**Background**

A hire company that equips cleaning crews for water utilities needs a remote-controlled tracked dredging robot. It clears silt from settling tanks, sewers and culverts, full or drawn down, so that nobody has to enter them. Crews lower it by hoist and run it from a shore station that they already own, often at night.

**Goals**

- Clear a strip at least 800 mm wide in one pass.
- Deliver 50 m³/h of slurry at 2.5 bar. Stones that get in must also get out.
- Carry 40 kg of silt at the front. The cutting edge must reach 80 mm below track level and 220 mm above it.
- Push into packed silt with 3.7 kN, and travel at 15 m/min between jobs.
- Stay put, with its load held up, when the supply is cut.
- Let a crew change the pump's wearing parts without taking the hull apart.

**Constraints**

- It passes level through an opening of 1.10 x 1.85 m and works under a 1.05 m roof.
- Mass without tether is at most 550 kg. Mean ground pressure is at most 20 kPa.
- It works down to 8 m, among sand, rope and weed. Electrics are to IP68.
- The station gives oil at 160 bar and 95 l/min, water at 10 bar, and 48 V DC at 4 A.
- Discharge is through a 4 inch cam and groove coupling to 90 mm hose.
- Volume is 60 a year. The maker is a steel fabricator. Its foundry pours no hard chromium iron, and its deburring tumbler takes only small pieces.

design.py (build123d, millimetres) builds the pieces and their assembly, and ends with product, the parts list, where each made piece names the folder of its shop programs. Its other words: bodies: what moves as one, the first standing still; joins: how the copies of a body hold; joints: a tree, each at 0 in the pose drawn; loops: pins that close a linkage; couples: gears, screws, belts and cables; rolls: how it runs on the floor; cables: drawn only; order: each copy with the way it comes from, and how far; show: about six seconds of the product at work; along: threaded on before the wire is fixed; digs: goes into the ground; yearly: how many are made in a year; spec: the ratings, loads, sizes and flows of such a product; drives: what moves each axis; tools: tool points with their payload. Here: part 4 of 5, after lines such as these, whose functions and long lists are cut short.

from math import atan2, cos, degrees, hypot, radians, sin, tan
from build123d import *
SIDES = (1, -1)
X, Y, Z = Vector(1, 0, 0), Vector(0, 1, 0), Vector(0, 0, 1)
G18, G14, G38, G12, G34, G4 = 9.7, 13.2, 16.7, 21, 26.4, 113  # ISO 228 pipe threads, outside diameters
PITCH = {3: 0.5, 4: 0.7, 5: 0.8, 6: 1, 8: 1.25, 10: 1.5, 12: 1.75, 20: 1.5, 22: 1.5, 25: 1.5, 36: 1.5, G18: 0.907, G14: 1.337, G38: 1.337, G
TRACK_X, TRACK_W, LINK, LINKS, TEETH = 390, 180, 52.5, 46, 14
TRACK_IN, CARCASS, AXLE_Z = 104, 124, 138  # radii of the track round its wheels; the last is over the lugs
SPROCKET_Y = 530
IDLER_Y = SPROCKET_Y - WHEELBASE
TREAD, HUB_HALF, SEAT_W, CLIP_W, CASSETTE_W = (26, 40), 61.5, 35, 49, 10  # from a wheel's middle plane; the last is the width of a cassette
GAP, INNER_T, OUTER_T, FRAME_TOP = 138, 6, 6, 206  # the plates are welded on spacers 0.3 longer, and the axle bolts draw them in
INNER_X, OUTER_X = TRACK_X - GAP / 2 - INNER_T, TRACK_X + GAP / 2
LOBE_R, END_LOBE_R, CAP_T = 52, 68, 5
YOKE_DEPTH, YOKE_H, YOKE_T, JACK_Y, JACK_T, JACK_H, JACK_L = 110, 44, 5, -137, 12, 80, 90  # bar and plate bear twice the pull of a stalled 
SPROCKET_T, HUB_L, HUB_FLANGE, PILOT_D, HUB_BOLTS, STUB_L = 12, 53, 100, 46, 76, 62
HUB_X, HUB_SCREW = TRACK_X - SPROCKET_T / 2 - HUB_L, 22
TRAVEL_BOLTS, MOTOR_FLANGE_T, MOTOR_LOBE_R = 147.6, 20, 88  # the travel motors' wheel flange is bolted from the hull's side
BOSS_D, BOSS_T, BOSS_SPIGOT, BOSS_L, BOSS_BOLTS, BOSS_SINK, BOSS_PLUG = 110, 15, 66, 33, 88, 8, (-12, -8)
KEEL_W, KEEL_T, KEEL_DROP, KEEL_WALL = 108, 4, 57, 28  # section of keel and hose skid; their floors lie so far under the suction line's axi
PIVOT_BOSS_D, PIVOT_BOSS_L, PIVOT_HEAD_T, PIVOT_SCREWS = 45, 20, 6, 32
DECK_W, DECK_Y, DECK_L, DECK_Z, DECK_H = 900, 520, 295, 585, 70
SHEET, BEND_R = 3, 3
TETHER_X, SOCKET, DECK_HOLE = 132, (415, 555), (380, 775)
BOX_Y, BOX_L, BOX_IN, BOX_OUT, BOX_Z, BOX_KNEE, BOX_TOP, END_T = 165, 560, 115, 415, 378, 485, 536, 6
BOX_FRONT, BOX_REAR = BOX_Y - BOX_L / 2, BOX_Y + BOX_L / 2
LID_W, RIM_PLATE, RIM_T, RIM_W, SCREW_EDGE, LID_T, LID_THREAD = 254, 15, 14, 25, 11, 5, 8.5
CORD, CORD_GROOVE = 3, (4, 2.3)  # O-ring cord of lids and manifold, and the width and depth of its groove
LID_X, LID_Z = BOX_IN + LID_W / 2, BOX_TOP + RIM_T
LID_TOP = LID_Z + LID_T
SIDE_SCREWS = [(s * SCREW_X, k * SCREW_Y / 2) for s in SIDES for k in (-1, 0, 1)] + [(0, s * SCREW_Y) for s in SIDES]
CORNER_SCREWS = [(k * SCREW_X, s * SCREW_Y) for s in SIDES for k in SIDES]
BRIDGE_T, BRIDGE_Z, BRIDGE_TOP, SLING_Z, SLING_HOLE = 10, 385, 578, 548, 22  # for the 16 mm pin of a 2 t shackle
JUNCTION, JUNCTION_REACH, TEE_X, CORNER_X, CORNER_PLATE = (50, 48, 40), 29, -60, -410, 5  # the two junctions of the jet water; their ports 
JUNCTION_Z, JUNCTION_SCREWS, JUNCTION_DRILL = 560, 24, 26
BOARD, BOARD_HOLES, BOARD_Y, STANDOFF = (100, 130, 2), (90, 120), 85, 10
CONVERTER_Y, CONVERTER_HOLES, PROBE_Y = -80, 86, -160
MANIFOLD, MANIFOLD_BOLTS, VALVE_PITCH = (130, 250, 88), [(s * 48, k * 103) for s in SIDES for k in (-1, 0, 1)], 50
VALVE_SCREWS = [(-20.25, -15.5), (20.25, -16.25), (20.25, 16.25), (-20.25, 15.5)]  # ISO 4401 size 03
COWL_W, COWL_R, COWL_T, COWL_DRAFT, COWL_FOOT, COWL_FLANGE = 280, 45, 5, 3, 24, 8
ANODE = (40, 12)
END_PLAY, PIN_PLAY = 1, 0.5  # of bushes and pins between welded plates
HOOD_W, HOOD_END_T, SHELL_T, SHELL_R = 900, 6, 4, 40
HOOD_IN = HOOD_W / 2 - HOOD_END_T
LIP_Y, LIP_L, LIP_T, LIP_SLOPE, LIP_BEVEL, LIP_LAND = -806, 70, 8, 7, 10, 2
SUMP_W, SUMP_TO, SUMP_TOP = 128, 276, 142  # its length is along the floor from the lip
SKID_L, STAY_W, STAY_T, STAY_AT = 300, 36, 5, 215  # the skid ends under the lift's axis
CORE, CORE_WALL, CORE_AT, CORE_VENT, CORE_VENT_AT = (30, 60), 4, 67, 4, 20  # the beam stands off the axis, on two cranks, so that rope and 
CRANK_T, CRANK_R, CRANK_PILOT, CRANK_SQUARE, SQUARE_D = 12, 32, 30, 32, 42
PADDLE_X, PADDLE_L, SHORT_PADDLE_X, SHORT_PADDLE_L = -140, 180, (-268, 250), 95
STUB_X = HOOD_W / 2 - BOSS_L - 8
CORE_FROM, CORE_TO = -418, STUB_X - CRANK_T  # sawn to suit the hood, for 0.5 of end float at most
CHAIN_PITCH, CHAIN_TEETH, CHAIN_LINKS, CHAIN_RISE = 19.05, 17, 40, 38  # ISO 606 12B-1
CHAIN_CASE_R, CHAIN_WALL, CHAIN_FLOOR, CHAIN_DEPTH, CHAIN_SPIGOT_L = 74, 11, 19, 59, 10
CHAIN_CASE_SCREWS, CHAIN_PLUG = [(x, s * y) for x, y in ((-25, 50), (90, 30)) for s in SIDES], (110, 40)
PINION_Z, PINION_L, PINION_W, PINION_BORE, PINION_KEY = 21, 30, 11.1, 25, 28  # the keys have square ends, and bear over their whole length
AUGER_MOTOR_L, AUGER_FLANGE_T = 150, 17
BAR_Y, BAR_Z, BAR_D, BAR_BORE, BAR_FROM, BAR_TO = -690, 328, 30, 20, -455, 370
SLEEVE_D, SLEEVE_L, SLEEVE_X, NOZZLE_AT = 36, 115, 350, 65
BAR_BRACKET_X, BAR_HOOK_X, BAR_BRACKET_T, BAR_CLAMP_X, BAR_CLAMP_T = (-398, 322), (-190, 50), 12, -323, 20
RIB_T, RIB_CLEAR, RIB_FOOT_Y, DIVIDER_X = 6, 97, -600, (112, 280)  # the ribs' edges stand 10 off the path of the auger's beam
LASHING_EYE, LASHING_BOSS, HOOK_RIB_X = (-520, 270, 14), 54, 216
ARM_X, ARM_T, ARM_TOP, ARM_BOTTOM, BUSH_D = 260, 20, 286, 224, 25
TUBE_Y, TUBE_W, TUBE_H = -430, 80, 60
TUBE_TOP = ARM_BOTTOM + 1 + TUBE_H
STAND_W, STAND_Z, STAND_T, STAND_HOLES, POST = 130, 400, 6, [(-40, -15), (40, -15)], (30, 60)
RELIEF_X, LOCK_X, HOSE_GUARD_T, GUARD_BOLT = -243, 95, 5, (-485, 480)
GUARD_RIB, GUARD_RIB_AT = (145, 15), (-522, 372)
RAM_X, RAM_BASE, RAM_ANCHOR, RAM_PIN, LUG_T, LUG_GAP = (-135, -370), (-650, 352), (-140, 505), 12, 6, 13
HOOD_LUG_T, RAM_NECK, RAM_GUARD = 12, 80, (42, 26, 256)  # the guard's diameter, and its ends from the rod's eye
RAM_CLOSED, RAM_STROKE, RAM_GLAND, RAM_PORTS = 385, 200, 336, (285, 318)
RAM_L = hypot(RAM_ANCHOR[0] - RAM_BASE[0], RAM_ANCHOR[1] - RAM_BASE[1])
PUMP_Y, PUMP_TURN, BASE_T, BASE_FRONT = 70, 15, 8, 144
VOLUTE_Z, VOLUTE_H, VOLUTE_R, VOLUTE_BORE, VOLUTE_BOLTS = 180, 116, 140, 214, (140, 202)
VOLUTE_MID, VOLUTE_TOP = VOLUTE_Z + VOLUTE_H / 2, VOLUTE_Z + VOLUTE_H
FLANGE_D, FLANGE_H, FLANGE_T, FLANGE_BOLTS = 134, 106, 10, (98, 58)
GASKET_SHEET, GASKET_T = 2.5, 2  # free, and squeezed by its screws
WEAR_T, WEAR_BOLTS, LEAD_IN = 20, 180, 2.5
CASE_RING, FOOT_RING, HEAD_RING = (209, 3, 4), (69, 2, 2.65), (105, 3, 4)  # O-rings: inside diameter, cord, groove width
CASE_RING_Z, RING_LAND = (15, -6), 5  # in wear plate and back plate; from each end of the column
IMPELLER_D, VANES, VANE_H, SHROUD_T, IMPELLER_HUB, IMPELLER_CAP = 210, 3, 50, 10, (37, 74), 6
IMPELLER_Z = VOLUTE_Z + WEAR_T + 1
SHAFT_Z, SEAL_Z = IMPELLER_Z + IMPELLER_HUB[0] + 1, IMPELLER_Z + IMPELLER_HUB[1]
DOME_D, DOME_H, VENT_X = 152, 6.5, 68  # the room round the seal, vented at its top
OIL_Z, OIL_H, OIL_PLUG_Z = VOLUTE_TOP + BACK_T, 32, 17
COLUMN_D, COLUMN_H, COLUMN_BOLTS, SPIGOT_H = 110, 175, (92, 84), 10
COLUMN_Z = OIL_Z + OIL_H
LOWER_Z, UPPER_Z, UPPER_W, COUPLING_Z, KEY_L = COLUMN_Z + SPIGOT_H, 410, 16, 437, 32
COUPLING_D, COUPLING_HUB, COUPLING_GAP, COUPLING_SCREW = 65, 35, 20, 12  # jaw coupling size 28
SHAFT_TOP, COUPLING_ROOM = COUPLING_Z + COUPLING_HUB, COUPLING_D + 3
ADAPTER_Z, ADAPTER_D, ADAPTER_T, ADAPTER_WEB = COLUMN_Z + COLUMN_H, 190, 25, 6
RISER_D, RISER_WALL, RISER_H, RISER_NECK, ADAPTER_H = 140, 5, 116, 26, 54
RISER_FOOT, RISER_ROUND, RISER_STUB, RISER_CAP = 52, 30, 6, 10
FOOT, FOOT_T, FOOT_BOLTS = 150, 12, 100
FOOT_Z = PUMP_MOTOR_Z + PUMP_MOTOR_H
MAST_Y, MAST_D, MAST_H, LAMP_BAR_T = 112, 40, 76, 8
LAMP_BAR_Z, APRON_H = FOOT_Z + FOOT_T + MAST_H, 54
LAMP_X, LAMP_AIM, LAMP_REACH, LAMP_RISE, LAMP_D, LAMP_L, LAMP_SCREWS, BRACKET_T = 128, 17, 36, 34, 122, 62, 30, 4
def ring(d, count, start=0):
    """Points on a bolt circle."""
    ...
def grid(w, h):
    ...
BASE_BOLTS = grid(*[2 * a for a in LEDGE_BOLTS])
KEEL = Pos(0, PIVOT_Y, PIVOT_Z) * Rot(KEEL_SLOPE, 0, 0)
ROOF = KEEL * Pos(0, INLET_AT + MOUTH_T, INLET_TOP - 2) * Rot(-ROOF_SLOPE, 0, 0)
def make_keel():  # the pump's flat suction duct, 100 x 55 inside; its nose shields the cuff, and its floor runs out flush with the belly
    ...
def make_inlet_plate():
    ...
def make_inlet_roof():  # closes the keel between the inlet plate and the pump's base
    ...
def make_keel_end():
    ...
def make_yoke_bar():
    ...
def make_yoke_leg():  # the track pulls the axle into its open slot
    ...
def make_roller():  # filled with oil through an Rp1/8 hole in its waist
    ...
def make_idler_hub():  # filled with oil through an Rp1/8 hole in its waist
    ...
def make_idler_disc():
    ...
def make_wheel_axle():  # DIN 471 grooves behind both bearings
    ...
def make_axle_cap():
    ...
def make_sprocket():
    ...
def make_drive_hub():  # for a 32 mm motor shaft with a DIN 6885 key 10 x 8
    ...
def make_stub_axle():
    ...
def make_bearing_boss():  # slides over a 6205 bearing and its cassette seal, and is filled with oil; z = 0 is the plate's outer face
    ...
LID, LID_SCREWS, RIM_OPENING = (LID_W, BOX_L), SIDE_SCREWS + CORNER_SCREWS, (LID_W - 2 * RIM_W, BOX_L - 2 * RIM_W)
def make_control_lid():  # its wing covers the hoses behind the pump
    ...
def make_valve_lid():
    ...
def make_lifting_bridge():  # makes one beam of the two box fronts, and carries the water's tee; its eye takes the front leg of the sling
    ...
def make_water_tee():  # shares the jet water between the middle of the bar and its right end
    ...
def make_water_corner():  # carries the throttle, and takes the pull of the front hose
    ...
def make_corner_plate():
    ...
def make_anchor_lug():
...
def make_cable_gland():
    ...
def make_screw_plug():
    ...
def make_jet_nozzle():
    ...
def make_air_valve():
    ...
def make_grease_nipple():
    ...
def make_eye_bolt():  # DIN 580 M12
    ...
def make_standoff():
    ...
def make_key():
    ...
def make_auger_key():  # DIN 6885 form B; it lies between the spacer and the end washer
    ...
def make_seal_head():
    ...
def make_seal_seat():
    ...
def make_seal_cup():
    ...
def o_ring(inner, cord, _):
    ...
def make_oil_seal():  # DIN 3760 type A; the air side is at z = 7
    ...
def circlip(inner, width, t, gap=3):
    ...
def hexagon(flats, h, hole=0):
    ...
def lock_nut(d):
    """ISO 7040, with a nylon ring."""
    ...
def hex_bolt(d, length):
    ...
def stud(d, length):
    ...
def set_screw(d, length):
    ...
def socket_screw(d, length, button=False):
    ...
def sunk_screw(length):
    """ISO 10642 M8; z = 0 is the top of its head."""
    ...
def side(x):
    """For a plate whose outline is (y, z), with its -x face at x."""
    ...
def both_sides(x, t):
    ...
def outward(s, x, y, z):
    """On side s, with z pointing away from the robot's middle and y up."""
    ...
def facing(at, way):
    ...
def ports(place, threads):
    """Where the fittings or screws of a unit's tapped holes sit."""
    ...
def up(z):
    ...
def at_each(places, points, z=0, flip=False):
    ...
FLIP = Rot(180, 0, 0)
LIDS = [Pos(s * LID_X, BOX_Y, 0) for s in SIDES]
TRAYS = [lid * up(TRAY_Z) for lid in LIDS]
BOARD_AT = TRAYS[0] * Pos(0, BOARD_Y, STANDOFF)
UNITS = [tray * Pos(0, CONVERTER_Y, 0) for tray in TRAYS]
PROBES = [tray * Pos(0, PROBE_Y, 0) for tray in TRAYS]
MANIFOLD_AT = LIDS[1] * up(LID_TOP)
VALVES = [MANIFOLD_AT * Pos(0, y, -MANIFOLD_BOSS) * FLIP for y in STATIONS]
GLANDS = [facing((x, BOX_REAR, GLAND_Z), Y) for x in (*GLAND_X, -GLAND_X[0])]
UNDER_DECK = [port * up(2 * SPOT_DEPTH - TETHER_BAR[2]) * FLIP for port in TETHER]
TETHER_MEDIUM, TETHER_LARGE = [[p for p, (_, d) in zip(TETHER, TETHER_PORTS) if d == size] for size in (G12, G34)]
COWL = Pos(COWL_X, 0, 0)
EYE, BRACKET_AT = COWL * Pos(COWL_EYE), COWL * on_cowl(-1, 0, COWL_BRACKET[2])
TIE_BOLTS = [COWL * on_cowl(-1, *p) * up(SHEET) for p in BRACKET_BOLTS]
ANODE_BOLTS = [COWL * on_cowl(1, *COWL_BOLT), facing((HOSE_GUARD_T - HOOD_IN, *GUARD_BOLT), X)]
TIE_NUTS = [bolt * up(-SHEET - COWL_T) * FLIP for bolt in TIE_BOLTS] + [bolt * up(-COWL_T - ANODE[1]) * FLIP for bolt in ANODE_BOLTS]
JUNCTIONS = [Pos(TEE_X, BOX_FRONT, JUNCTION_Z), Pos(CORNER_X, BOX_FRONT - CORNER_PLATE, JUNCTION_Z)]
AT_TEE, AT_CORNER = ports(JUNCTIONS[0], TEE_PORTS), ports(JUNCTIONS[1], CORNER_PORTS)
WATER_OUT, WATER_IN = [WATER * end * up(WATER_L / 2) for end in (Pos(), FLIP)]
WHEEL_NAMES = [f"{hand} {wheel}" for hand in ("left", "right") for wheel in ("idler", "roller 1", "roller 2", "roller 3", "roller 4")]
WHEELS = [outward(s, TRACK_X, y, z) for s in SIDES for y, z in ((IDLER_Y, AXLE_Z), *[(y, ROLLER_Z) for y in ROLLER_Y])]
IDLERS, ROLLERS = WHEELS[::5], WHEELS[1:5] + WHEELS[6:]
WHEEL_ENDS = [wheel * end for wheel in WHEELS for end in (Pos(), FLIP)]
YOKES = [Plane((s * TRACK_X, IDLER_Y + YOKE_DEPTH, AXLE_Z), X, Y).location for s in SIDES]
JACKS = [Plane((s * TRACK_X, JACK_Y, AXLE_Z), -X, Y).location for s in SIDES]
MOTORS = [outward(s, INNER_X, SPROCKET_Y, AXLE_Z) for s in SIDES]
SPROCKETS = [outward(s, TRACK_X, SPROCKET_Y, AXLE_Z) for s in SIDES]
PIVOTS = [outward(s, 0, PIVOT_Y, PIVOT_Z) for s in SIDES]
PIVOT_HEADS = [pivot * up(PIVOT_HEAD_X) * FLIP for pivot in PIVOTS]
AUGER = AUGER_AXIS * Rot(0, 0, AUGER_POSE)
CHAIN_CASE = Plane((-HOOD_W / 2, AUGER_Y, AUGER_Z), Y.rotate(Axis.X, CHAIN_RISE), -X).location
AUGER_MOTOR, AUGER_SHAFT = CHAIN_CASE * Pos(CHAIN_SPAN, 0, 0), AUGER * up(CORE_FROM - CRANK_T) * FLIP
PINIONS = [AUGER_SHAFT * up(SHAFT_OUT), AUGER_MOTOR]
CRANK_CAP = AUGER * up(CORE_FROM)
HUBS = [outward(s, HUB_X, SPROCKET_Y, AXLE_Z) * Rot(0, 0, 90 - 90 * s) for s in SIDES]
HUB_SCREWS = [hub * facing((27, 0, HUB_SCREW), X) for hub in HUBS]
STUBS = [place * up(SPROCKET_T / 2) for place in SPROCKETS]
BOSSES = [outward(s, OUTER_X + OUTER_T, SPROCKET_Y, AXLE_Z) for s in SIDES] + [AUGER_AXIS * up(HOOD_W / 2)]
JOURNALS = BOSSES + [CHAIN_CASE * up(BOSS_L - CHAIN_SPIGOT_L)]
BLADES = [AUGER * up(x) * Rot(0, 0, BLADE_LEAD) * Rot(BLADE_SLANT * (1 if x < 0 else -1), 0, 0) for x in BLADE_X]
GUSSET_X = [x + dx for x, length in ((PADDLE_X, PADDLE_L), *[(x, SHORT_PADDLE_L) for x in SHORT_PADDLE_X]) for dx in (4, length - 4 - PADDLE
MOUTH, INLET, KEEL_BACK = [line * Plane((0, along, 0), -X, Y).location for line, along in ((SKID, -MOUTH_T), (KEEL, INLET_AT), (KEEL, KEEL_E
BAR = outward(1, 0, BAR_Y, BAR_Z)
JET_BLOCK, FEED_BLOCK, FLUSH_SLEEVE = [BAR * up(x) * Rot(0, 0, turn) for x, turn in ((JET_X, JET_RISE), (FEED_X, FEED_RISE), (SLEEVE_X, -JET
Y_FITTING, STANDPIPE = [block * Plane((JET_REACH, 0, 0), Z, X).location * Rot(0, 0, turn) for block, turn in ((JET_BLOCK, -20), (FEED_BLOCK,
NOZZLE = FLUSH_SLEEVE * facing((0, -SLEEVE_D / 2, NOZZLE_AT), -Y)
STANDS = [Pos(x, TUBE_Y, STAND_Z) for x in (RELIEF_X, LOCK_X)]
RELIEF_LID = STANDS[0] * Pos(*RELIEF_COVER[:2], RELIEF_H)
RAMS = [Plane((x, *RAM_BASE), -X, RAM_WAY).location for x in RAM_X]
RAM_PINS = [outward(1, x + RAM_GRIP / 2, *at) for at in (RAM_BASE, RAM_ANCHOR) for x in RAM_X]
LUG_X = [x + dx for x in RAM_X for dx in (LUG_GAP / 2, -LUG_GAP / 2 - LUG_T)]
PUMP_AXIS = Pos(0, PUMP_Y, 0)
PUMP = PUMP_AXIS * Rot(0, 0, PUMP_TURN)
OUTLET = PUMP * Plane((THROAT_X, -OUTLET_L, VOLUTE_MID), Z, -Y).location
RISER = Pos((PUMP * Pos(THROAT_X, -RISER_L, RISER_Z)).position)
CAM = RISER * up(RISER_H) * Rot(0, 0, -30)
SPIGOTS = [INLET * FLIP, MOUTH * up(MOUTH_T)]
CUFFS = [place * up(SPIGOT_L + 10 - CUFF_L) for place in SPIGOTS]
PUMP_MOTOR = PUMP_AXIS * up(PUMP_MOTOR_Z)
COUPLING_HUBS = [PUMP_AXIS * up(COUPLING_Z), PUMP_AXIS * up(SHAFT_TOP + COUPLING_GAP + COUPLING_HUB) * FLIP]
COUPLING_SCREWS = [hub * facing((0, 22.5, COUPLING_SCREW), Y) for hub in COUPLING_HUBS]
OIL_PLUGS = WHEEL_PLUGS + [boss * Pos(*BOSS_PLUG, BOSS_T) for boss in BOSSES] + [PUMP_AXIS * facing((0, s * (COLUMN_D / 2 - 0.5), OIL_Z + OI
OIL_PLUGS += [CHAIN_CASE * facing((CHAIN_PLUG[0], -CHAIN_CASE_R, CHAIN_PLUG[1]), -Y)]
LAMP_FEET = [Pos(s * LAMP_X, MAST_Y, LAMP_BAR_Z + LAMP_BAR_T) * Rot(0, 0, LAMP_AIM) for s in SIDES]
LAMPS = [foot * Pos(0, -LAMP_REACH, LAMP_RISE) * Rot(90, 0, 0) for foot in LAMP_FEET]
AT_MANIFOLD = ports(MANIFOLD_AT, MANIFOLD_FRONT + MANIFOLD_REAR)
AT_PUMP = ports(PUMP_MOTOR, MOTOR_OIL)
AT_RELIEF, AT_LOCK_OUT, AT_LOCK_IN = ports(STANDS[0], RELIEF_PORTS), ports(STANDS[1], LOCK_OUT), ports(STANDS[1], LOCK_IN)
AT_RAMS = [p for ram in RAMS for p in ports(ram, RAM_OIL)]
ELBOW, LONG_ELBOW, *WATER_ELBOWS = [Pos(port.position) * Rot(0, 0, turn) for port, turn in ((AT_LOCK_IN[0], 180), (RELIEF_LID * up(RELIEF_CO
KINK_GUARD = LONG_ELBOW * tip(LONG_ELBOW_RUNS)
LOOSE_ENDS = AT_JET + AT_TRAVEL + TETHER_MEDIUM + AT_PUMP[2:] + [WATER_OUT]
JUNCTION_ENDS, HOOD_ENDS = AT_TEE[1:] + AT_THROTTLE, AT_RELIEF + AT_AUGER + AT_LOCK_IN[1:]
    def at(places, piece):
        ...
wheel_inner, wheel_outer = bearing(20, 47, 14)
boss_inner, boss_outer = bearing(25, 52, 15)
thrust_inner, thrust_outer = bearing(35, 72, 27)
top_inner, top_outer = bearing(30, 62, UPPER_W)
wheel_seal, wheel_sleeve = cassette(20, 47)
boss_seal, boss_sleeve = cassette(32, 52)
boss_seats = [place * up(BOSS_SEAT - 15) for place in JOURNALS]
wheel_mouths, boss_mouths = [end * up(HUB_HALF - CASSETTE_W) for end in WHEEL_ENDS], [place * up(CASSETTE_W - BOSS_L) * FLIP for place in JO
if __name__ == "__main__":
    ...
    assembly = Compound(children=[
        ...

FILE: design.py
        Plane((0, BOX_FRONT + BRIDGE_T, 0), X, -Y).location * make_lifting_bridge(),  # Lifting bridge
        Plane((0, BOX_FRONT, 0), X, -Y).location * make_corner_plate(),  # Corner plate
        JUNCTIONS[0] * make_water_tee(),  # Water tee
        JUNCTIONS[1] * make_water_corner(),  # Water corner
        AT_CORNER[1] * make_water_throttle(),  # Water throttle
        *at([JUNCTIONS[0] * facing((x, BRIDGE_T, 0), Y) for x, _ in ring(JUNCTION_SCREWS, 2)], socket_screw(6, 20)),  # Tee screw
        *at([JUNCTIONS[1] * facing((x, CORNER_PLATE, 0), Y) for x, _ in ring(JUNCTION_SCREWS, 2)], socket_screw(6, 14, True)),  # Corner screw
        *at([side(x) * Pos(*RAM_ANCHOR) for x in LUG_X], make_anchor_lug()),  # Anchor lug
        *at(TRAYS, make_tray()),  # Tray
        *at([side(s * TRACK_X) * Pos(SPROCKET_Y, AXLE_Z) for s in SIDES], make_rubber_track()),  # Rubber track
        *at(ROLLERS, make_roller()),  # Roller
        *at(IDLERS, make_idler_hub()),  # Idler hub
        *at([idler * end * up(TREAD[0]) for idler in IDLERS for end in (Pos(), FLIP)], make_idler_disc()),  # Idler disc
        *at(WHEELS, make_wheel_axle()),  # Wheel axle
        *at([end * up(SEAT_W) for end in WHEEL_ENDS], wheel_inner),  # Wheel bearing inner
        *at([end * up(SEAT_W) for end in WHEEL_ENDS], wheel_outer),  # Wheel bearing outer
        *at([end * up(CLIP_W + 0.05) for end in WHEEL_ENDS], circlip(19, 2.6, 1.2)),  # Wheel circlip
        *at(wheel_mouths, wheel_seal),  # Wheel seal
        *at(wheel_mouths, wheel_sleeve),  # Wheel seal sleeve
        *at(OIL_PLUGS, set_screw(G18, 8)),  # Oil plug
        *at([wheel * up(GAP / 2 + OUTER_T) for wheel in ROLLERS], make_axle_cap()),  # Axle cap
        *at([wheel * FLIP * up(GAP / 2 + INNER_T) for wheel in WHEELS] + [idler * up(GAP / 2 + OUTER_T) for idler in IDLERS], sleeve(10.5, 20, 0, 2)),  # Axle washer
        *at([wheel * p for k, wheel in enumerate(WHEELS) for p in (up(GAP / 2 + OUTER_T + (CAP_T if k % 5 else 2)), FLIP * up(GAP / 2 + INNER_T + 2))], hex_bolt(10, 25)),  # Axle bolt
        *at(YOKES, make_yoke_bar()),  # Yoke bar
        *at([side(s * TRACK_X + x) * Pos(IDLER_Y, AXLE_Z) for s in SIDES for x in (GAP / 2 - 1 - YOKE_T, 1 - GAP / 2)], make_yoke_leg()),  # Yoke leg
        *at([yoke * FLIP for yoke in YOKES], stud(12, JACK_L)),  # Jack stud
        *at([jack * FLIP for jack in JACKS], hexagon(18, 10.8, 12)),  # Jack nut
        *at([jack * FLIP * up(10.8) for jack in JACKS], hexagon(18, 6, 12)),  # Jam nut
        *at(MOTORS, make_travel_motor()),  # Travel motor
        *at([hub * up(INNER_X - HUB_X) for hub in HUBS], make_travel_motor_shaft()),  # Travel motor shaft
        *at(at_each(MOTORS, ring(TRAVEL_BOLTS, 4, 45), -MOTOR_FLANGE_T, True), hex_bolt(10, 35)),  # Motor bolt
        *at(at_each(MOTORS, ring(TRAVEL_BOLTS, 4, 45), INNER_T), hexagon(17, 8, 10)),  # Weld nut
        *at([place * up(-SPROCKET_T / 2) for place in SPROCKETS], make_sprocket()),  # Sprocket
        *at(HUBS, make_drive_hub()),  # Drive hub
        *at(HUB_SCREWS, set_screw(8, 8)),  # Hub screw
        *at(STUBS, make_stub_axle()),  # Stub axle
        *at(at_each(STUBS, ring(HUB_BOLTS, 4), 10), hex_bolt(10, 35)),  # Flange bolt
        *at(BOSSES, make_bearing_boss()),  # Bearing boss

        *at(boss_seats, boss_inner),  # Boss bearing inner
        *at(boss_seats, boss_outer),  # Boss bearing outer
        *at(boss_mouths, boss_seal),  # Boss seal
        *at(boss_mouths, boss_sleeve),  # Boss seal sleeve
        *at(at_each(BOSSES, ring(BOSS_BOLTS, 4, 45), BOSS_T - BOSS_SINK), socket_screw(8, 25)),  # Boss screw
        *at(at_each(BOSSES, ring(BOSS_BOLTS, 4, 45), -OUTER_T, True), lock_nut(8)),  # Boss nut
        make_hood_shell(),  # Hood shell
        LIP * make_hood_lip(),  # Hood lip
        LIP * Pos(0, LIP_L, 0) * make_sump_floor(),  # Sump floor
        *at(both_sides(SUMP_W / 2 - SHELL_T, SHELL_T), make_sump_cheek()),  # Sump cheek
        MOUTH * make_mouth_plate(),  # Mouth plate
        SKID * make_hose_skid(),  # Hose skid
        *at(both_sides(KEEL_W / 2, STAY_T), make_skid_stay()),  # Skid stay
        side(HOOD_IN) * make_left_hood_end(),  # Left hood end
        side(-HOOD_W / 2) * make_right_hood_end(),  # Right hood end
        *at(both_sides(HOOD_IN - RIB_T, RIB_T), make_end_rib()),  # End rib
        side(RAM_X[1] - RIB_T / 2) * make_hood_rib(),  # Hood rib
        side(-RIB_T / 2) * make_middle_divider(),  # Middle divider
        side(DIVIDER_X[0]) * make_divider(),  # Divider
        side(DIVIDER_X[1]) * make_side_divider(),  # Side divider
        BAR * up(BAR_FROM) * make_jet_bar(),  # Jet bar
        *at([side(x) for x in BAR_BRACKET_X], make_bar_bracket()),  # Bar bracket
        *at([side(x) for x in BAR_HOOK_X], make_bar_hook()),  # Bar hook
        side(BAR_CLAMP_X) * make_bar_clamp(),  # Bar clamp
        FEED_BLOCK * make_feed_block(),  # Feed block
        JET_BLOCK * make_jet_block(),  # Jet block
        FLUSH_SLEEVE * make_flush_sleeve(),  # Flush sleeve
        NOZZLE * make_jet_nozzle(),  # Jet nozzle
        *at([BAR * up(SLEEVE_X + SLEEVE_L), BAR * up(BAR_FROM) * FLIP, *ports(STANDS[0], RELIEF_PLUG)], make_screw_plug()),  # Screw plug
        side(RAM_X[0] - HOOD_LUG_T / 2) * make_long_lug(),  # Long lug
        side(RAM_X[1] - HOOD_LUG_T / 2) * make_cylinder_lug(),  # Cylinder lug
        *at(both_sides(ARM_X, ARM_T), make_lift_arm()),  # Lift arm
        side(-ARM_X) * Pos(TUBE_Y, TUBE_TOP - TUBE_H / 2) * make_cross_tube(),  # Cross tube
        make_frame_deck(),  # Frame deck
        side(DIVIDER_X[0] + RIB_T) * make_frame_rib(),  # Frame rib
        outward(1, DIVIDER_X[0] + 2 * RIB_T, *LASHING_EYE[:2]) * make_eye_boss(),  # Eye boss
        *at(both_sides(HOOK_RIB_X, RIB_T), make_hook_rib()),  # Hook rib
        side(-RIB_T / 2) * make_crest_rib(),  # Crest rib
        *at([stand * up(TUBE_TOP - STAND_Z) for stand in STANDS], make_valve_post()),  # Valve post
        *at(STANDS, make_valve_stand()),  # Valve stand
        Pos(RIB_T / 2, 0, 0) * make_valve_shelf(),  # Valve shelf
        side(DIVIDER_X[0]) * make_shelf_cheek(),  # Shelf cheek
        Pos(-HOOD_IN, 0, 0) * make_hose_guard(),  # Hose guard
        Plane((HOSE_GUARD_T - HOOD_IN, *GUARD_RIB_AT), X, -Y).location * make_guard_rib(),  # Guard rib
        *at([pivot * up(ARM_X) for pivot in PIVOTS], make_pivot_bush()),  # Pivot bush
        *at(PIVOT_HEADS, make_pivot_pin()),  # Pivot pin
        *at(at_each(PIVOT_HEADS, ring(PIVOT_SCREWS, 2), PIVOT_HEAD_T), socket_screw(6, 16)),  # Pivot screw
        *at([head * up(PIVOT_HEAD_T) for head in PIVOT_HEADS], make_grease_nipple()),  # Grease nipple
        *at(RAMS, make_cylinder_eye()),  # Cylinder eye
        *at(RAMS, make_cylinder_barrel()),  # Cylinder barrel
        *at([ram * up(RAM_L) for ram in RAMS], make_cylinder_rod()),  # Cylinder rod
        *at([ram * up(RAM_L) for ram in RAMS], make_rod_guard()),  # Rod guard
        *at(RAM_PINS, make_cylinder_pin()),  # Cylinder pin
        *at([pin * up(-RAM_GRIP - PIN_PLAY - 1.05) for pin in RAM_PINS], circlip(PIN_GROOVE[0], 2, 1)),  # Cylinder circlip
        STANDS[0] * make_auger_valve(),  # Auger valve
        RELIEF_LID * make_auger_valve_cover(),  # Auger valve cover
        STANDS[1] * make_lift_valve(),  # Lift valve
        *at(ports(STANDS[1], LOCK_CAVITIES), make_counterbalance_cartridge()),  # Counterbalance cartridge
        *at(at_each(STANDS, STAND_HOLES, 84), socket_screw(6, 90)),  # Stand screw
        AUGER * Pos(CORE_AT, 0, CORE_FROM) * make_auger_core(),  # Auger core
        AUGER * up(CORE_TO) * make_left_crank(),  # Left crank
        AUGER * up(CORE_FROM - CRANK_T) * make_right_crank(),  # Right crank
        *at(BLADES[:2], make_short_blade()),  # Short blade
        *at(BLADES[2:], make_long_blade()),  # Long blade
        AUGER * up(PADDLE_X) * PADDLE * make_paddle(),  # Paddle
        *at([AUGER * up(x) * PADDLE for x in SHORT_PADDLE_X], make_short_paddle()),  # Short paddle
        *at([AUGER * up(x) for x in GUSSET_X], make_paddle_gusset()),  # Paddle gusset
        AUGER * up(STUB_X) * make_auger_stub(),  # Auger stub
        AUGER_SHAFT * make_auger_shaft(),  # Auger shaft
        CRANK_CAP * make_crank_cap(),  # Crank cap
        CRANK_CAP * up(CAP_T) * sunk_screw(20),  # Crank screw
        CHAIN_CASE * make_chain_case(),  # Chain case
        *at(at_each([CHAIN_CASE], CHAIN_CASE_SCREWS, -HOOD_END_T, True), sunk_screw(16)),  # Case screw
        PINIONS[0] * up(PINION_MID) * make_auger_key(),  # Auger key
        PINIONS[0] * sleeve(25.1, 32, CHAIN_SEAT, PINION_Z),  # Sprocket spacer
        *at([pinion * up(PINION_Z) for pinion in PINIONS], make_chain_sprocket()),  # Chain sprocket
        *at([pinion * up(PINION_Z + PINION_L) for pinion in PINIONS], sleeve(8.5, 36, 0, 3)),  # Sprocket washer
        *at([pinion * up(PINION_Z + PINION_L + 3) for pinion in PINIONS], hex_bolt(8, 16)),  # Sprocket bolt
        CHAIN_CASE * up(PINION_Z + PINION_L - PINION_W / 2) * make_roller_chain(),  # Roller chain
        CHAIN_CASE * up(CHAIN_DEPTH) * make_chain_gasket(),  # Chain gasket
        CHAIN_CASE * up(CHAIN_DEPTH + GASKET_T) * make_chain_cover(),  # Chain cover
        *at(at_each([CHAIN_CASE], COVER_SCREWS, CHAIN_DEPTH + GASKET_T + SHEET), socket_screw(5, 16, True)),  # Cover screw
        AUGER_MOTOR * make_auger_motor(),  # Auger motor
        AUGER_MOTOR * make_auger_motor_shaft(),  # Auger motor shaft
        *at(at_each([CHAIN_CASE], AUGER_MOTOR_BOLTS, -AUGER_FLANGE_T, True), socket_screw(10, 35)),  # Auger motor screw
        PUMP_AXIS * up(VOLUTE_Z) * make_pump_base(),  # Pump base
        *at(at_each([PUMP_AXIS], BASE_BOLTS, VOLUTE_Z - BASE_T - 8, True), hex_bolt(8, 16)),  # Base bolt
        KEEL * make_keel(),  # Keel
        INLET * make_inlet_plate(),  # Inlet plate
        ROOF * make_inlet_roof(),  # Inlet roof
        KEEL_BACK * make_keel_end(),  # Keel end
        OUTLET * up(GASKET_T + FLANGE_T) * make_pipe_elbow(),  # Pipe elbow
        *at(SPIGOTS, make_suction_spigot()),  # Suction spigot
        *at(CUFFS, make_hose_cuff()),  # Hose cuff
        PUMP_AXIS * up(VOLUTE_Z) * make_wear_plate(),  # Wear plate
        *at(at_each([PUMP_AXIS], ring(WEAR_BOLTS, 3, 90), VOLUTE_Z - BASE_T, True), hex_bolt(8, 16)),  # Wear plate bolt
        PUMP * up(VOLUTE_MID) * make_volute(),  # Volute
        *at(at_each([PUMP_AXIS], grid(*VOLUTE_BOLTS), VOLUTE_Z - BASE_T, True), hex_bolt(8, 20)),  # Volute bolt
        PUMP_AXIS * up(IMPELLER_Z) * make_impeller(),  # Impeller
        PUMP_AXIS * up(SHAFT_Z - 1 - IMPELLER_CAP) * make_impeller_cap(),  # Impeller cap
        PUMP_AXIS * up(SHAFT_Z - 1 - IMPELLER_CAP) * FLIP * hex_bolt(10, 25),  # Impeller bolt
        PUMP_AXIS * make_pump_shaft(),  # Pump shaft
        *at([PUMP_AXIS * up(z) for z in SHAFT_KEYS], make_key()),  # Key
        PUMP_AXIS * up(SEAL_Z) * make_seal_head(),  # Seal head
        PUMP_AXIS * up(SEAL_Z) * make_seal_seat(),  # Seal seat
        PUMP_AXIS * up(SEAL_Z) * make_seal_cup(),  # Seal cup
        *at([PUMP_AXIS * up(z + groove) for z, groove in zip((VOLUTE_Z, VOLUTE_TOP), CASE_RING_Z)], o_ring(*CASE_RING)),  # Case O-ring
        *at([PUMP_AXIS * up(z + RING_LAND) for z in (OIL_Z, COLUMN_Z)], o_ring(*FOOT_RING)),  # Foot O-ring
        PUMP_AXIS * up(ADAPTER_Z - RING_LAND) * o_ring(*HEAD_RING),  # Head O-ring
        PUMP_AXIS * up(LOWER_Z) * thrust_inner,  # Thrust bearing inner
        PUMP_AXIS * up(LOWER_Z) * thrust_outer,  # Thrust bearing outer
        PUMP_AXIS * up(LOWER_Z - 1.5) * circlip(33, 4, 1.5),  # Shaft circlip
        PUMP_AXIS * up(UPPER_Z) * top_inner,  # Top bearing inner
        PUMP_AXIS * up(UPPER_Z) * top_outer,  # Top bearing outer
        PUMP_AXIS * up(SHAFT_GROOVE[1]) * circlip(SHAFT_GROOVE[0], 3.5, 1.5),  # Top circlip
        PUMP_AXIS * up(UPPER_Z - 2) * circlip(COLUMN_GROOVE[0] - 11, 5.5, 2, 16),  # Column circlip
        PUMP_AXIS * up(VOLUTE_TOP) * make_back_plate(),  # Back plate
        *at(at_each([PUMP_AXIS], grid(*VOLUTE_BOLTS), OIL_Z), hex_bolt(8, 25)),  # Back plate bolt
        PUMP_AXIS * Pos(VENT_X, 0, OIL_Z) * make_air_valve(),  # Air valve
        PUMP_AXIS * up(OIL_Z) * make_oil_housing(),  # Oil housing
        PUMP_AXIS * up(COLUMN_Z - 7) * make_oil_seal(),  # Oil seal
        PUMP_AXIS * up(COLUMN_Z) * make_pump_column(),  # Pump column
        *at(at_each([PUMP_AXIS], ring(COLUMN_BOLTS[0], 4, 45), VOLUTE_TOP + DOME_H, True), socket_screw(8, 55)),  # Column screw
        PUMP_AXIS * up(ADAPTER_Z) * make_motor_adapter(),  # Motor adapter
        *at(at_each([PUMP_AXIS], ring(COLUMN_BOLTS[1], 4, 45), ADAPTER_Z + ADAPTER_WEB), socket_screw(8, 16)),  # Adapter screw
        *at(COUPLING_HUBS, make_shaft_coupling()),  # Shaft coupling
        PUMP_AXIS * up(SHAFT_TOP) * make_coupling_spider(),  # Coupling spider
        *at(COUPLING_SCREWS, set_screw(6, 10)),  # Coupling screw
        PUMP_AXIS * facing((0, COLUMN_D / 2, COUPLING_Z + COUPLING_SCREW), Y) * set_screw(G14, 10),  # Column plug
        PUMP_MOTOR * make_pump_motor(),  # Pump motor
        *at([PUMP_MOTOR * Rot(0, 0, turn) for turn in PIPE_TURNS], make_banjo_pipe()),  # Banjo pipe
        PUMP_MOTOR * make_pump_motor_shaft(),  # Pump motor shaft
        *at([p * up(ADAPTER_T) for p in ports(PUMP_MOTOR, MOTOR_FOOT)], socket_screw(12, 45)),  # Pump motor bolt
        OUTLET * make_outlet_gasket(),  # Outlet gasket
        OUTLET * up(GASKET_T) * make_outlet_flange(),  # Outlet flange
        *at(at_each([OUTLET], grid(*FLANGE_BOLTS[::-1]), GASKET_T + FLANGE_T), hex_bolt(8, 25)),  # Outlet bolt
        RISER * make_riser_foot(),  # Riser foot
        RISER * up(RISER_FOOT) * make_riser(),  # Riser
        RISER * up(RISER_H) * make_riser_neck(),  # Riser neck
        CAM * make_cam_adapter(),  # Cam adapter
        CAM * make_cam_coupler(),  # Cam coupler
        PUMP_AXIS * up(FOOT_Z) * make_mast_foot(),  # Mast foot
        *at([p * up(FOOT_T) for p in ports(PUMP_MOTOR, MOTOR_TOP)], socket_screw(8, 25)),  # Foot screw
        Pos(0, MAST_Y, FOOT_Z + FOOT_T) * make_mast(),  # Mast
        Pos(0, MAST_Y, LAMP_BAR_Z) * make_lamp_bar(),  # Lamp bar
        Pos(0, MAST_Y, LAMP_BAR_Z) * make_lamp_apron(),  # Lamp apron
        Pos(0, MAST_Y, LAMP_BAR_Z + LAMP_BAR_T) * hex_bolt(10, 25),  # Mast bolt
        *at(LAMP_FEET, make_lamp_bracket()),  # Lamp bracket
        *at([foot * up(BRACKET_T) for foot in LAMP_FEET], socket_screw(8, 12)),  # Swivel screw
        *at(LAMPS, make_lamp_housing()),  # Lamp housing
        *at(LAMPS, make_lamp_reflector()),  # Lamp reflector
        *at(LAMPS, make_lamp_glass()),  # Lamp glass
        *at(LAMPS, sleeve(80, 100, LAMP_L - 1, LAMP_L)),  # Lamp gasket
        *at(LAMPS, make_lamp_bezel()),  # Lamp bezel
        *at([p * up(BRACKET_T) for lamp in LAMPS for p in ports(lamp, LAMP_TAPS)], socket_screw(5, 12)),  # Lamp screw
        *at(at_each([TRAYS[0] * Pos(0, BOARD_Y, 0)], grid(*BOARD_HOLES)), make_standoff()),  # Standoff
        BOARD_AT * make_driver_board(),  # Driver board
        *at(at_each([BOARD_AT], grid(*BOARD_HOLES), BOARD[2]), socket_screw(3, 6, True)),  # Board screw
        UNITS[0] * make_converter(),  # Converter
        UNITS[1] * make_terminal_strip(),  # Terminal strip
        *at(PROBES, make_leak_probe()),  # Leak probe
        *at(at_each(UNITS, ring(CONVERTER_HOLES, 2), 4) + [probe * up(4) for probe in PROBES], socket_screw(3, 8, True)),  # Tray screw
        *at(GLANDS, make_cable_gland()),  # Cable gland
        *at([gland * up(-END_T) * FLIP for gland in GLANDS], hexagon(24, 4, 20)),  # Gland nut
        *at([lid * up(LID_Z - CORD_GROOVE[1] / 2) for lid in LIDS], make_lid_gasket()),  # Lid gasket
        LIDS[0] * up(LID_Z) * make_control_lid(),  # Control lid
        LIDS[1] * up(LID_Z) * make_valve_lid(),  # Valve lid
        *at(at_each(LIDS[:1], LID_SCREWS, LID_TOP) + at_each(LIDS[1:], SIDE_SCREWS, LID_TOP), socket_screw(6, 12, True)),  # Lid screw
        *at(at_each(LIDS[1:], CORNER_SCREWS, LID_TOP + COWL_FLANGE), socket_screw(6, 20, True)),  # Cowl screw
        MANIFOLD_AT * up(CORD_GROOVE[1] / 2) * make_manifold_gasket(),  # Manifold gasket
        MANIFOLD_AT * make_manifold(),  # Manifold
        *at(ports(MANIFOLD_AT, MANIFOLD_CAVITY), make_flow_regulator()),  # Flow regulator
        *at(at_each([MANIFOLD_AT], MANIFOLD_BOLTS, -LID_T, True), socket_screw(6, 16)),  # Manifold screw
        *at(VALVES[1:], make_solenoid_valve()),  # Motor spool valve
        VALVES[0] * make_solenoid_valve(),  # Lift spool valve
        *at(at_each(VALVES, VALVE_SCREWS, 22), socket_screw(5, 30)),  # Valve screw
        COWL * make_cowl(),  # Cowl
        BRACKET_AT * make_cowl_bracket(),  # Cowl bracket
        *at(TIE_BOLTS, hex_bolt(8, 20)),  # Tie bolt
        *at([bolt * up(-COWL_T) * FLIP for bolt in ANODE_BOLTS], make_anode()),  # Anode
        *at(ANODE_BOLTS, hex_bolt(8, 30)),  # Anode bolt
        *at(TIE_NUTS, lock_nut(8)),  # Tie nut
        EYE * make_eye_bolt(),  # Eye bolt
        Pos(*SOCKET, DECK_Z) * make_tether_socket(),  # Tether socket
        Pos(*SOCKET, DECK_Z - SHEET) * FLIP * hexagon(30, 5, 25),  # Socket nut
        UNDER_DECK[0] * make_tether_coupling(),  # Tether coupling
        UNDER_DECK[1] * make_return_coupling(),  # Return coupling
        UNDER_DECK[2] * make_large_tether_coupling(),  # Large tether coupling
        UNDER_DECK[3] * make_drain_coupling(),  # Drain coupling
        UNDER_DECK[5] * make_large_return_coupling(),  # Large return coupling
        *at([UNDER_DECK[4], WATER_IN], make_water_coupling()),  # Water coupling
        *at(LOOSE_ENDS + AT_MANIFOLD[4:] + JUNCTION_ENDS, make_hose_end()),  # Hose end
        *at(HOOD_ENDS + AT_MANIFOLD[:4], make_hood_hose_end()),  # Hood hose end
        ELBOW * make_elbow_hose_end(),  # Elbow hose end
        LONG_ELBOW * make_long_elbow(),  # Long elbow
        KINK_GUARD * make_kink_guard(),  # Kink guard
        *at(WATER_ELBOWS, make_water_elbow()),  # Water elbow
        *at(TETHER_LARGE + AT_PUMP[:2], make_large_hose_end()),  # Large hose end
        *at(AT_LOCK_OUT + AT_RAMS, make_small_hose_end()),  # Small hose end
        STANDPIPE * make_standpipe(),  # Standpipe
        Y_FITTING * make_y_fitting(),  # Y fitting
    ])


# ---------------------------------------------------------------- product

GREEN, YELLOW, DARK, BLUE = "#6cd10c paint", "#ffd400 paint", "#45433f paint", "#0b7fe0 paint"
S235, S355, C45, CRMO, WEAR = "mild steel S235", "structural steel S355", "steel C45", "alloy steel 42CrMo4", "wear steel 450 HB"


def made(material, finish, *names):
    return {name: {"folder": name.lower().replace(" ", "_"), "material": material, "finish": finish} for name in names}


def thread(d, length, at=(0, 0, 0), way=-Z, male=False):
    return {"male": male, "d": d, "pitch": PITCH[d], "from": list(at), "to": list(Vector(at) + way * length)}


def bought(name, material, finish, grams, taps=(), stud=None):
    threads = [thread(*tap) for tap in taps] + ([thread(*stud, male=True)] if stud else [])
    return {"bought": name, "material": material, "finish": finish, "grams": grams, **({"threads": threads} if threads else {})}

def standard(finish="stainless steel", **sizes):
    return {name.replace("_", " "): {"bought": size, "finish": finish} for name, size in sizes.items()}


def n(name, *numbers):
    """Copies by their numbers; a range may stand for several."""
    return [f"{name}-{k}" for item in numbers or (1,) for k in (item if isinstance(item, range) else (item,))]


def upto(name, last, first=1):
    return n(name, range(first, last + 1))


def one(*names):
    return [f"{name}-1" for name in names]


def joined(kind, piece, *others):
    return [[piece, other, kind] for other in others]


def put(copies, way=Z, travel=300):
    return {"put": copies, "from": list(way), "travel": travel}


def each(copies, way=Z, travel=300):
    return [put([copy], way, travel) for copy in copies]


def path(copies, *moves):
    return {"put": copies, "path": [list(move) for move in moves]}


def group(name, *steps):
    return {"group": name, "steps": list(steps)}


def axis_of(place):
    return (place * up(1)).position - place.position


def screwed(copies, places, travel=40):
    return [put([copy], axis_of(place), travel) for copy, place in zip(copies, places)]


def hinge(name, place, on="chassis", moves=None, way=X, **more):
    return {"name": name, "type": "hinge", "on": on, "moves": moves or name, "at": list(place.position), "axis": list(way), **more}


def oil_plug(k, travel=120):
    return put(n("Oil plug", k), axis_of(OIL_PLUGS[k - 1]), travel)


def wheel_steps(k):
    """Builds wheel k (from 0) on the bench: axle, bearings, seals, and the plug on its oil."""
    way, idler = axis_of(WHEELS[k]), k // 5
    if k % 5:
        steps = [put(n("Roller", k - idler))]
    else:
        steps = [put(n("Idler hub", idler + 1)), put(n("Idler disc", 2 * idler + 1), way, 60), put(n("Idler disc", 2 * idler + 2), -way, 60)]
    steps.append(put(n("Wheel axle", k + 1), way, 150))
    for end, to in ((2 * k + 1, way), (2 * k + 2, -way)):
        steps += [put(n("Wheel bearing inner", end) + n("Wheel bearing outer", end), to, 45), put(n("Wheel circlip", end), to, 30), put(n("Wheel seal", end) + n("Wheel seal sleeve", end), to, 30)]
    return group(WHEEL_NAMES[k], *steps, oil_plug(k + 1))


def wheel_fitting(k):
    way = axis_of(WHEELS[k])
    return [wheel_steps(k), path(["@" + WHEEL_NAMES[k]], *([] if k % 5 else [-35 * Y]), -300 * Z), put(n("Axle cap", k - k // 5) if k % 5 else n("Axle washer", len(WHEELS) + 1 + k // 5), way, 30), put(n("Axle bolt", 2 * k + 1), way, 40),
            put(n("Axle washer", k + 1), -way, 8), put(n("Axle bolt", 2 * k + 2), -way, 26)]


def journal_fitting(k):
    """Seal and bearing go onto their stub on the bench, pressed by their inner rings."""
    way = axis_of(JOURNALS[k - 1])
    return [put(n("Boss seal", k) + n("Boss seal sleeve", k), way, 40), put(n("Boss bearing inner", k) + n("Boss bearing outer", k), way, 30)]


def paddle_fitting(k):
    return [put(n("Paddle gusset", 2 * k + 1, 2 * k + 2), -AUGER.x_axis.direction, 60), put([paddles[k]], -(AUGER * PADDLE).x_axis.direction, 80)]


def boss_fitting(k, out):
    way = axis_of(BOSSES[k - 1])
    aside = [(BOSSES[k - 1] * Pos(*p)).position - BOSSES[k - 1].position for p in ring(32, 4, 45)]  # each nut passes round the boss
    nuts = [path([nut], -14 * way, clear, 300 * out) for nut, clear in zip(upto("Boss nut", 4 * k, 4 * k - 3), aside)]
    return [put(n("Bearing boss", k), way, 50), put(upto("Boss screw", 4 * k, 4 * k - 3), way, 30), *nuts, oil_plug(len(WHEELS) + k)]


def yoke_fitting(k):
    steps = [put(n("Yoke bar", k)), *each(n("Yoke leg", 2 * k - 1, 2 * k), -Y, 30), *each(n("Jack stud", k) + n("Jam nut", k) + n("Jack nut", k), Y, 60)]
    return [group(f"yoke {k}", *steps), path([f"@yoke {k}"], -200 * Y, -300 * Z)]


def chassis_side(k, s):
    """The welding of one side, from the hull wall outward."""
    back = "Control box back-1" if s > 0 else "Valve box back-1"
    guards = n("Corner guard", 1, 2) if s > 0 else ["Narrow guard-1", "Corner guard-3"]
    return [put(n("Ledge", k), Z, 450), put(n("Pivot boss", k), -s * X, 30), put(n("Stub beam", k), s * X, 80), put(n("Inner plate", k), s * X, 180), put(upto("Weld nut", 4 * k, 4 * k - 3), s * X, 20),
            put(n("Top plate", k), s * X, 60), put(n("Jack plate", k), s * X, 60), put(n("Outer plate", k), s * X, 60),
            group(f"box {k}", put(n("Box shell", k)), put(n("Tray", k)), put(n("Box front", k), -Y, 40), put([back], Y, 40), put(n("Box rim", k), Z, 40), put(n("Rail", k), s * X, 80),
                  put(guards[:1], -Y, 60), put(guards[1:], Y, 60), put(n("Box lug", k), Z, 100), *(each(upto("Anchor lug", 4), -Y, 80) + each(one("Corner plate"), Z, 130) if s < 0 else each(one("Water pipe"), Y, 700))),
            put([f"@box {k}"], Z, 300)]


def drive_fitting(k, s):
    name = f"sprocket {k}"
    return [group(name, put(n("Drive hub", k)), put(n("Sprocket", k), s * X, 30), put(n("Stub axle", k), s * X, 30), put(upto("Flange bolt", 4 * k, 4 * k - 3), s * X, 70), *journal_fitting(k)),
            put(["@" + name], Y, 260), path(n("Travel motor", k) + n("Travel motor shaft", k), -s * 80 * X, 200 * Y), put(upto("Motor bolt", 4 * k, 4 * k - 3), -s * X, 40), put(n("Hub screw", k), Y, 200), *boss_fitting(k, Y)]


def side_joins(k, s):
    wall, shell, inner, outer, front = (f"{name}-{k}" for name in ("Hull wall", "Box shell", "Inner plate", "Outer plate", "Box front"))
    back = "Control box back-1" if s > 0 else "Valve box back-1"
    guards = n("Corner guard", 1, 2) if s > 0 else ["Narrow guard-1", "Corner guard-3"]
    return [*joined("weld", wall, *one("Hull floor", "Cross beam", "Deck"), f"Ledge-{k}", f"Stub beam-{k}", f"Pivot boss-{k}", shell, front), [shell, "Lifting bridge-1", "weld"], [front, "Lifting bridge-1", "weld"],
            *joined("weld", inner, "Cross beam-1", f"Stub beam-{k}", f"Top plate-{k}", f"Jack plate-{k}", *upto("Weld nut", 4 * k, 4 * k - 3)),
            *joined("weld", outer, "Cross beam-1", f"Stub beam-{k}", f"Top plate-{k}", f"Jack plate-{k}"),
            *joined("weld", shell, front, back, f"Box rim-{k}", f"Tray-{k}", f"Rail-{k}", f"Box lug-{k}"), *joined("weld", f"Box rim-{k}", front, back, *guards[s < 0:]),
            *joined("weld", f"Rail-{k}", *guards, f"Box lug-{k}"), *joined("weld", f"Idler hub-{k}", *n("Idler disc", 2 * k - 1, 2 * k)),
            *joined("weld", f"Lift arm-{k}", *one("Hood shell", "Cross tube")), [f"Pivot bush-{k}", f"Lift arm-{k}", "press"], *joined("weld", f"Sump cheek-{k}", *one("Hood shell", "Sump floor", "Mouth plate")),
            [f"Hose cuff-{k}", f"Suction spigot-{k}", "clamp"], *joined("weld", f"Valve post-{k}", "Cross tube-1", f"Valve stand-{k}"),
            *joined("weld", f"Yoke bar-{k}", *n("Yoke leg", 2 * k - 1, 2 * k)), [f"Cylinder eye-{k}", f"Cylinder barrel-{k}", "weld"]]


def wheel_body(k):
    idler = k // 5
    own = n("Roller", k - idler) if k % 5 else n("Idler hub", idler + 1) + n("Idler disc", 2 * idler + 1, 2 * idler + 2)
    return own + n("Wheel bearing outer", 2 * k + 1, 2 * k + 2) + n("Wheel seal", 2 * k + 1, 2 * k + 2) + n("Oil plug", k + 1)


def line(d, start, *between, finish="#2e2c29 rubber"):
    """A hose or cable. Each stop is (body, point) or (body, point, heading); a missing heading follows its neighbours."""
    stops = [(body, Vector(point), *way) for body, point, *way in (start, *between)]
    through = []
    for k, (body, point, *way) in enumerate(stops):
        heading = Vector(way[0]) if way else (point - stops[k - 1][1]).normalized() + (stops[k + 1][1] - point).normalized()
        through.append([body, list(point), list(heading.normalized())])
    return {"d": d, "finish": finish, "through": through}


def leaves(body, place, length=MEDIUM[4]):
    return body, (place * up(length)).position, axis_of(place)


def enters(body, place, length=MEDIUM[4]):
    return body, (place * up(length)).position, -axis_of(place)


def on(body, *points):
    return [(body, p[:3], p[3:]) if len(p) > 3 else (body, p) for p in points]


C, L = "chassis", "lift frame"
HANDS = ("left", "right")
TRAVEL_MOTOR = "hydraulic orbital motor 315 ml/rev, 160 bar, 680 N m, wheel flange, shaft 32 with key"
AUGER_MOTOR_NAME = f"hydraulic orbital motor 160 ml/rev, 160 bar, 350 N m, SAE A four-bolt flange with O-ring, shaft 25 with square-ended key {PINION_KEY} long"
AUGER_VALVE = "hydraulic cross-port relief valve with filter bowl, 40 l/min, 160 bar"
PUMP_MOTOR_NAME = "hydraulic axial piston motor 32 ml/rev, 77 N m at 160 bar, 3000 rpm, SAE B tapped M12 with O-ring on its spigot, shaft 25 with key, anti-cavitation and case relief valves"
CYLINDER = f"hydraulic cylinder 25/16 x {RAM_STROKE}, fork and ball-joint eye for {RAM_PIN} mm pins, with rod guard, 180 bar"
LAMP = "submersible LED lamp 24 V 18 W, 122 mm, IP68"
COUPLING = "cam and groove coupling 4 inch, types A and C, tail for 90 mm hose, with two clamp levers, aluminium, 10 bar"
FACE_SEAL = "mechanical shaft seal 30 mm, 34 long, silicon carbide faces, NBR bellows"
WHEEL_SEAL, BOSS_SEAL = [f"cassette seal {size} x 10 for mud, NBR lips toward the water on their own stainless sleeve, 1 bar" for size in ("20 x 47", "32 x 52")]
TOP_BEARING = "cylindrical roller bearing NU 206, 30 x 62 x 16, separable, packed with grease"
QUICK = "flat-face quick coupling ISO 16028 with captive sealing ring,"

pieces = {
    **made(S355, GREEN, "Hull wall", "Hull floor", "Cross beam", "Stub beam", "Top plate", "Inner plate", "Outer plate", "Jack plate", "Deck", "Box shell", "Box front", "Control box back", "Valve box back",
           "Box lug", "Anchor lug", "Valve lid", "Hood shell", "Left hood end", "Right hood end", "Hood rib", "Divider", "Side divider", "Middle divider", "Cylinder lug", "Lift arm", "Cross tube", "Frame rib", "Hook rib", "Crest rib",
           "Frame deck", "Hose guard", "Auger core", "Left crank", "Right crank", "Paddle gusset", "Crank cap", "Pump base", "Lamp bar", "Lamp bracket", "Keel", "Lifting bridge", "Sump floor", "Sump cheek", "Mouth plate",
           "Auger stub", "Long lug", "Hose skid", "Skid stay", "Inlet plate", "Inlet roof", "Keel end", "Bar bracket", "Bar hook", "Bar clamp"),
    **made(S235, GREEN, "Ledge", "Tether bar", "Box rim", "Rail", "Corner guard", "Narrow guard", "Water pipe", "Tray", "Cowl bracket", "Jet bar", "Jet block", "Feed block",
           "Valve post", "Valve stand", "Suction spigot", "Back plate", "Outlet flange", "Axle cap", "Bearing boss", "Pivot boss", "Deck rib", "Deck post", "End rib", "Eye boss",
           "Valve shelf", "Shelf cheek", "Lamp apron", "Guard rib", "Corner plate", "Chain cover"),
    **made(WEAR, GREEN, "Hood lip", "Long blade", "Short blade", "Paddle", "Short paddle"),
    **made("aluminium A356", GREEN, "Cowl"),
    **made("aluminium 6061-T6", GREEN, "Chain case"),
    **made("aluminium 6061-T6", "aluminium", "Water tee", "Water corner"),
    **made(S355, "#ff9a0a paint", "Control lid"),
    **made(S355, "black paint", "Yoke bar", "Yoke leg"),
    **made(S235, "black paint", "Idler hub", "Idler disc"),
    **made(S235, DARK, "Mast foot", "Mast"),
    **made(S235, YELLOW, "Oil housing", "Pump column", "Motor adapter", "Riser foot", "Riser", "Riser neck"),
    **made(S355, "zinc steel", "Impeller cap"),
    **made(C45, "black paint", "Roller"),
    **made(CRMO, GREEN, "Drive hub"),
    **made("stainless steel 420", "stainless steel", "Wheel axle", "Stub axle", "Pivot pin"),
    **made(CRMO, "zinc steel", "Cylinder pin", "Pump shaft", "Auger shaft"),
    **made(WEAR, "black paint", "Sprocket", "Wear plate"),
    **made(CRMO, GREEN, "Volute", "Impeller"),  # cast, machined soft, hardened against sand and ground at their fits; the foundry pours no hard chromium iron
    **made("stainless steel 304", "stainless steel", "Flush sleeve"),
    **made("phosphor bronze", "bronze", "Pivot bush"),
    **made("rubber NBR", "black rubber", "Outlet gasket", "Chain gasket"),
    **made("FR4", "green", "Driver board"),
    "Rubber track": bought("rubber track 180 x 52.5 x 46, steel cored endless belt", "rubber", "#2b2927 rubber", 19000),
    "Travel motor": bought(TRAVEL_MOTOR, "cast iron", "black paint", 11000, TRAVEL_PORTS),
    "Travel motor shaft": bought(TRAVEL_MOTOR, "steel", "steel", 850),
    "Auger motor": bought(AUGER_MOTOR_NAME, "cast iron", GREEN, 6200, AUGER_PORTS),
    "Auger motor shaft": bought(AUGER_MOTOR_NAME, "steel", "steel", 420, AUGER_MOTOR_TAP),
    "Chain sprocket": bought(f"chain sprocket ISO 606 12B-1, {CHAIN_TEETH} teeth, hardened, bore {PINION_BORE} with keyway", C45, "steel", 1100),
    "Roller chain": bought(f"roller chain ISO 606 12B-1, {CHAIN_LINKS} links with connecting link", "steel", "blackened steel", 880),
    "Sprocket spacer": bought("spacer ring 25 x 32 x 5, ground", "steel", "steel", 12),
    "Sprocket washer": bought("shaft end washer 8.5 x 36 x 3", "steel", "zinc steel", 23),
    "Auger key": bought(f"feather key 8 x 7, {PINION_KEY} long, square ends", C45, "bright steel", 12),
    "Anode": bought(f"zinc anode, disc {ANODE[0]} x {ANODE[1]} with a 9 mm hole", "zinc", "zinc", 90),
    "Water throttle": bought("in-line throttle valve for water, G1/2 male and female, 16 bar", "aluminium", BLUE, 230, THROTTLE_PORT, (G12, 12)),
    "Y fitting": bought("Y fitting G1/2, one male and two female ends, with sealing ring", "stainless steel", "chrome", 230, Y_PORTS, (G12, 12)),
    "Kink guard": bought("kink guard for DN10 hose", "polyurethane rubber", "#0b7fe0 rubber", 14),
    "Pump motor": bought(PUMP_MOTOR_NAME, "cast iron", YELLOW, 15000, MOTOR_FOOT + MOTOR_TOP + MOTOR_OIL + MOTOR_FLUSH),
    "Banjo pipe": {**bought("steel pipe 8 mm with two banjo ends and their M10 bolts", "steel", "zinc steel", 90), "threads": [thread(10, 10, (r, 0, z), -X, True) for r, z in BANJOS]},
    "Pump motor shaft": bought(PUMP_MOTOR_NAME, "steel", "steel", 720),
    "Cylinder eye": bought(CYLINDER, "stainless steel", "stainless steel", 180),
    "Cylinder barrel": bought(CYLINDER, "steel", BLUE, 1350, RAM_OIL),
    "Cylinder rod": bought(CYLINDER, "steel, hard chromed", "chrome", 560),
    "Rod guard": bought(CYLINDER, "steel", BLUE, 410),
    "Auger valve": bought(AUGER_VALVE, "aluminium", BLUE, 5000, RELIEF_PORTS + RELIEF_PLUG + RELIEF_MOUTH),
    "Auger valve cover": bought(AUGER_VALVE, "steel", DARK, 270, RELIEF_INLET, (36, 18)),
    "Lift valve": bought("hydraulic double counterbalance valve body for two cylinders, cross-piloted, 210 bar", "aluminium", YELLOW, 3200, LOCK_OUT + LOCK_IN + LOCK_CAVITIES),
    "Counterbalance cartridge": bought("hydraulic counterbalance cartridge M20 x 1.5, restrictive, for 0.2 to 4 l/min, pilot ratio 3:1, set to 175 bar", "steel", "zinc steel", 130, stud=(20, CARTRIDGE_THREAD - 1)),
    "Flow regulator": bought("hydraulic pressure-compensated flow regulator cartridge M22 x 1.5, set to 1.5 l/min, 210 bar", "stainless steel", "stainless steel", 170, stud=(22, CARTRIDGE_THREAD - 1)),
    "Manifold": bought("hydraulic manifold, four stations ISO 4401-03, 210 bar", "aluminium", "aluminium", 6600, MANIFOLD_FRONT + MANIFOLD_REAR + MANIFOLD_TAPS + MANIFOLD_CAVITY),  # its ports are bored to order
    "Motor spool valve": bought("hydraulic 4/3 proportional solenoid valve ISO 4401-03, closed centre, 24 V 30 W, keyed plug", "cast iron", "black paint", 1950),
    "Lift spool valve": bought("hydraulic 4/3 proportional solenoid valve ISO 4401-03, fine spool 1 l/min at 10 bar, A and B to tank in the centre, 24 V 30 W, keyed plug", "cast iron", "black paint", 1950),  # lets the counterbalance valve shut
    "Converter": bought("DC-DC converter 48 V to 24 V 15 A, potted", "aluminium", "aluminium", 300),
    "Terminal strip": bought("terminal strip, 12 ways, 10 A", "PA6", "grey plastic", 60),
    "Leak probe": bought("water leak probe, two electrodes, 5 V", "ABS", "black plastic", 15),
    "Lamp housing": bought(LAMP, "aluminium", GREEN, 620, LAMP_TAPS),
    "Lamp reflector": bought(LAMP, "PC", "chrome", 90),
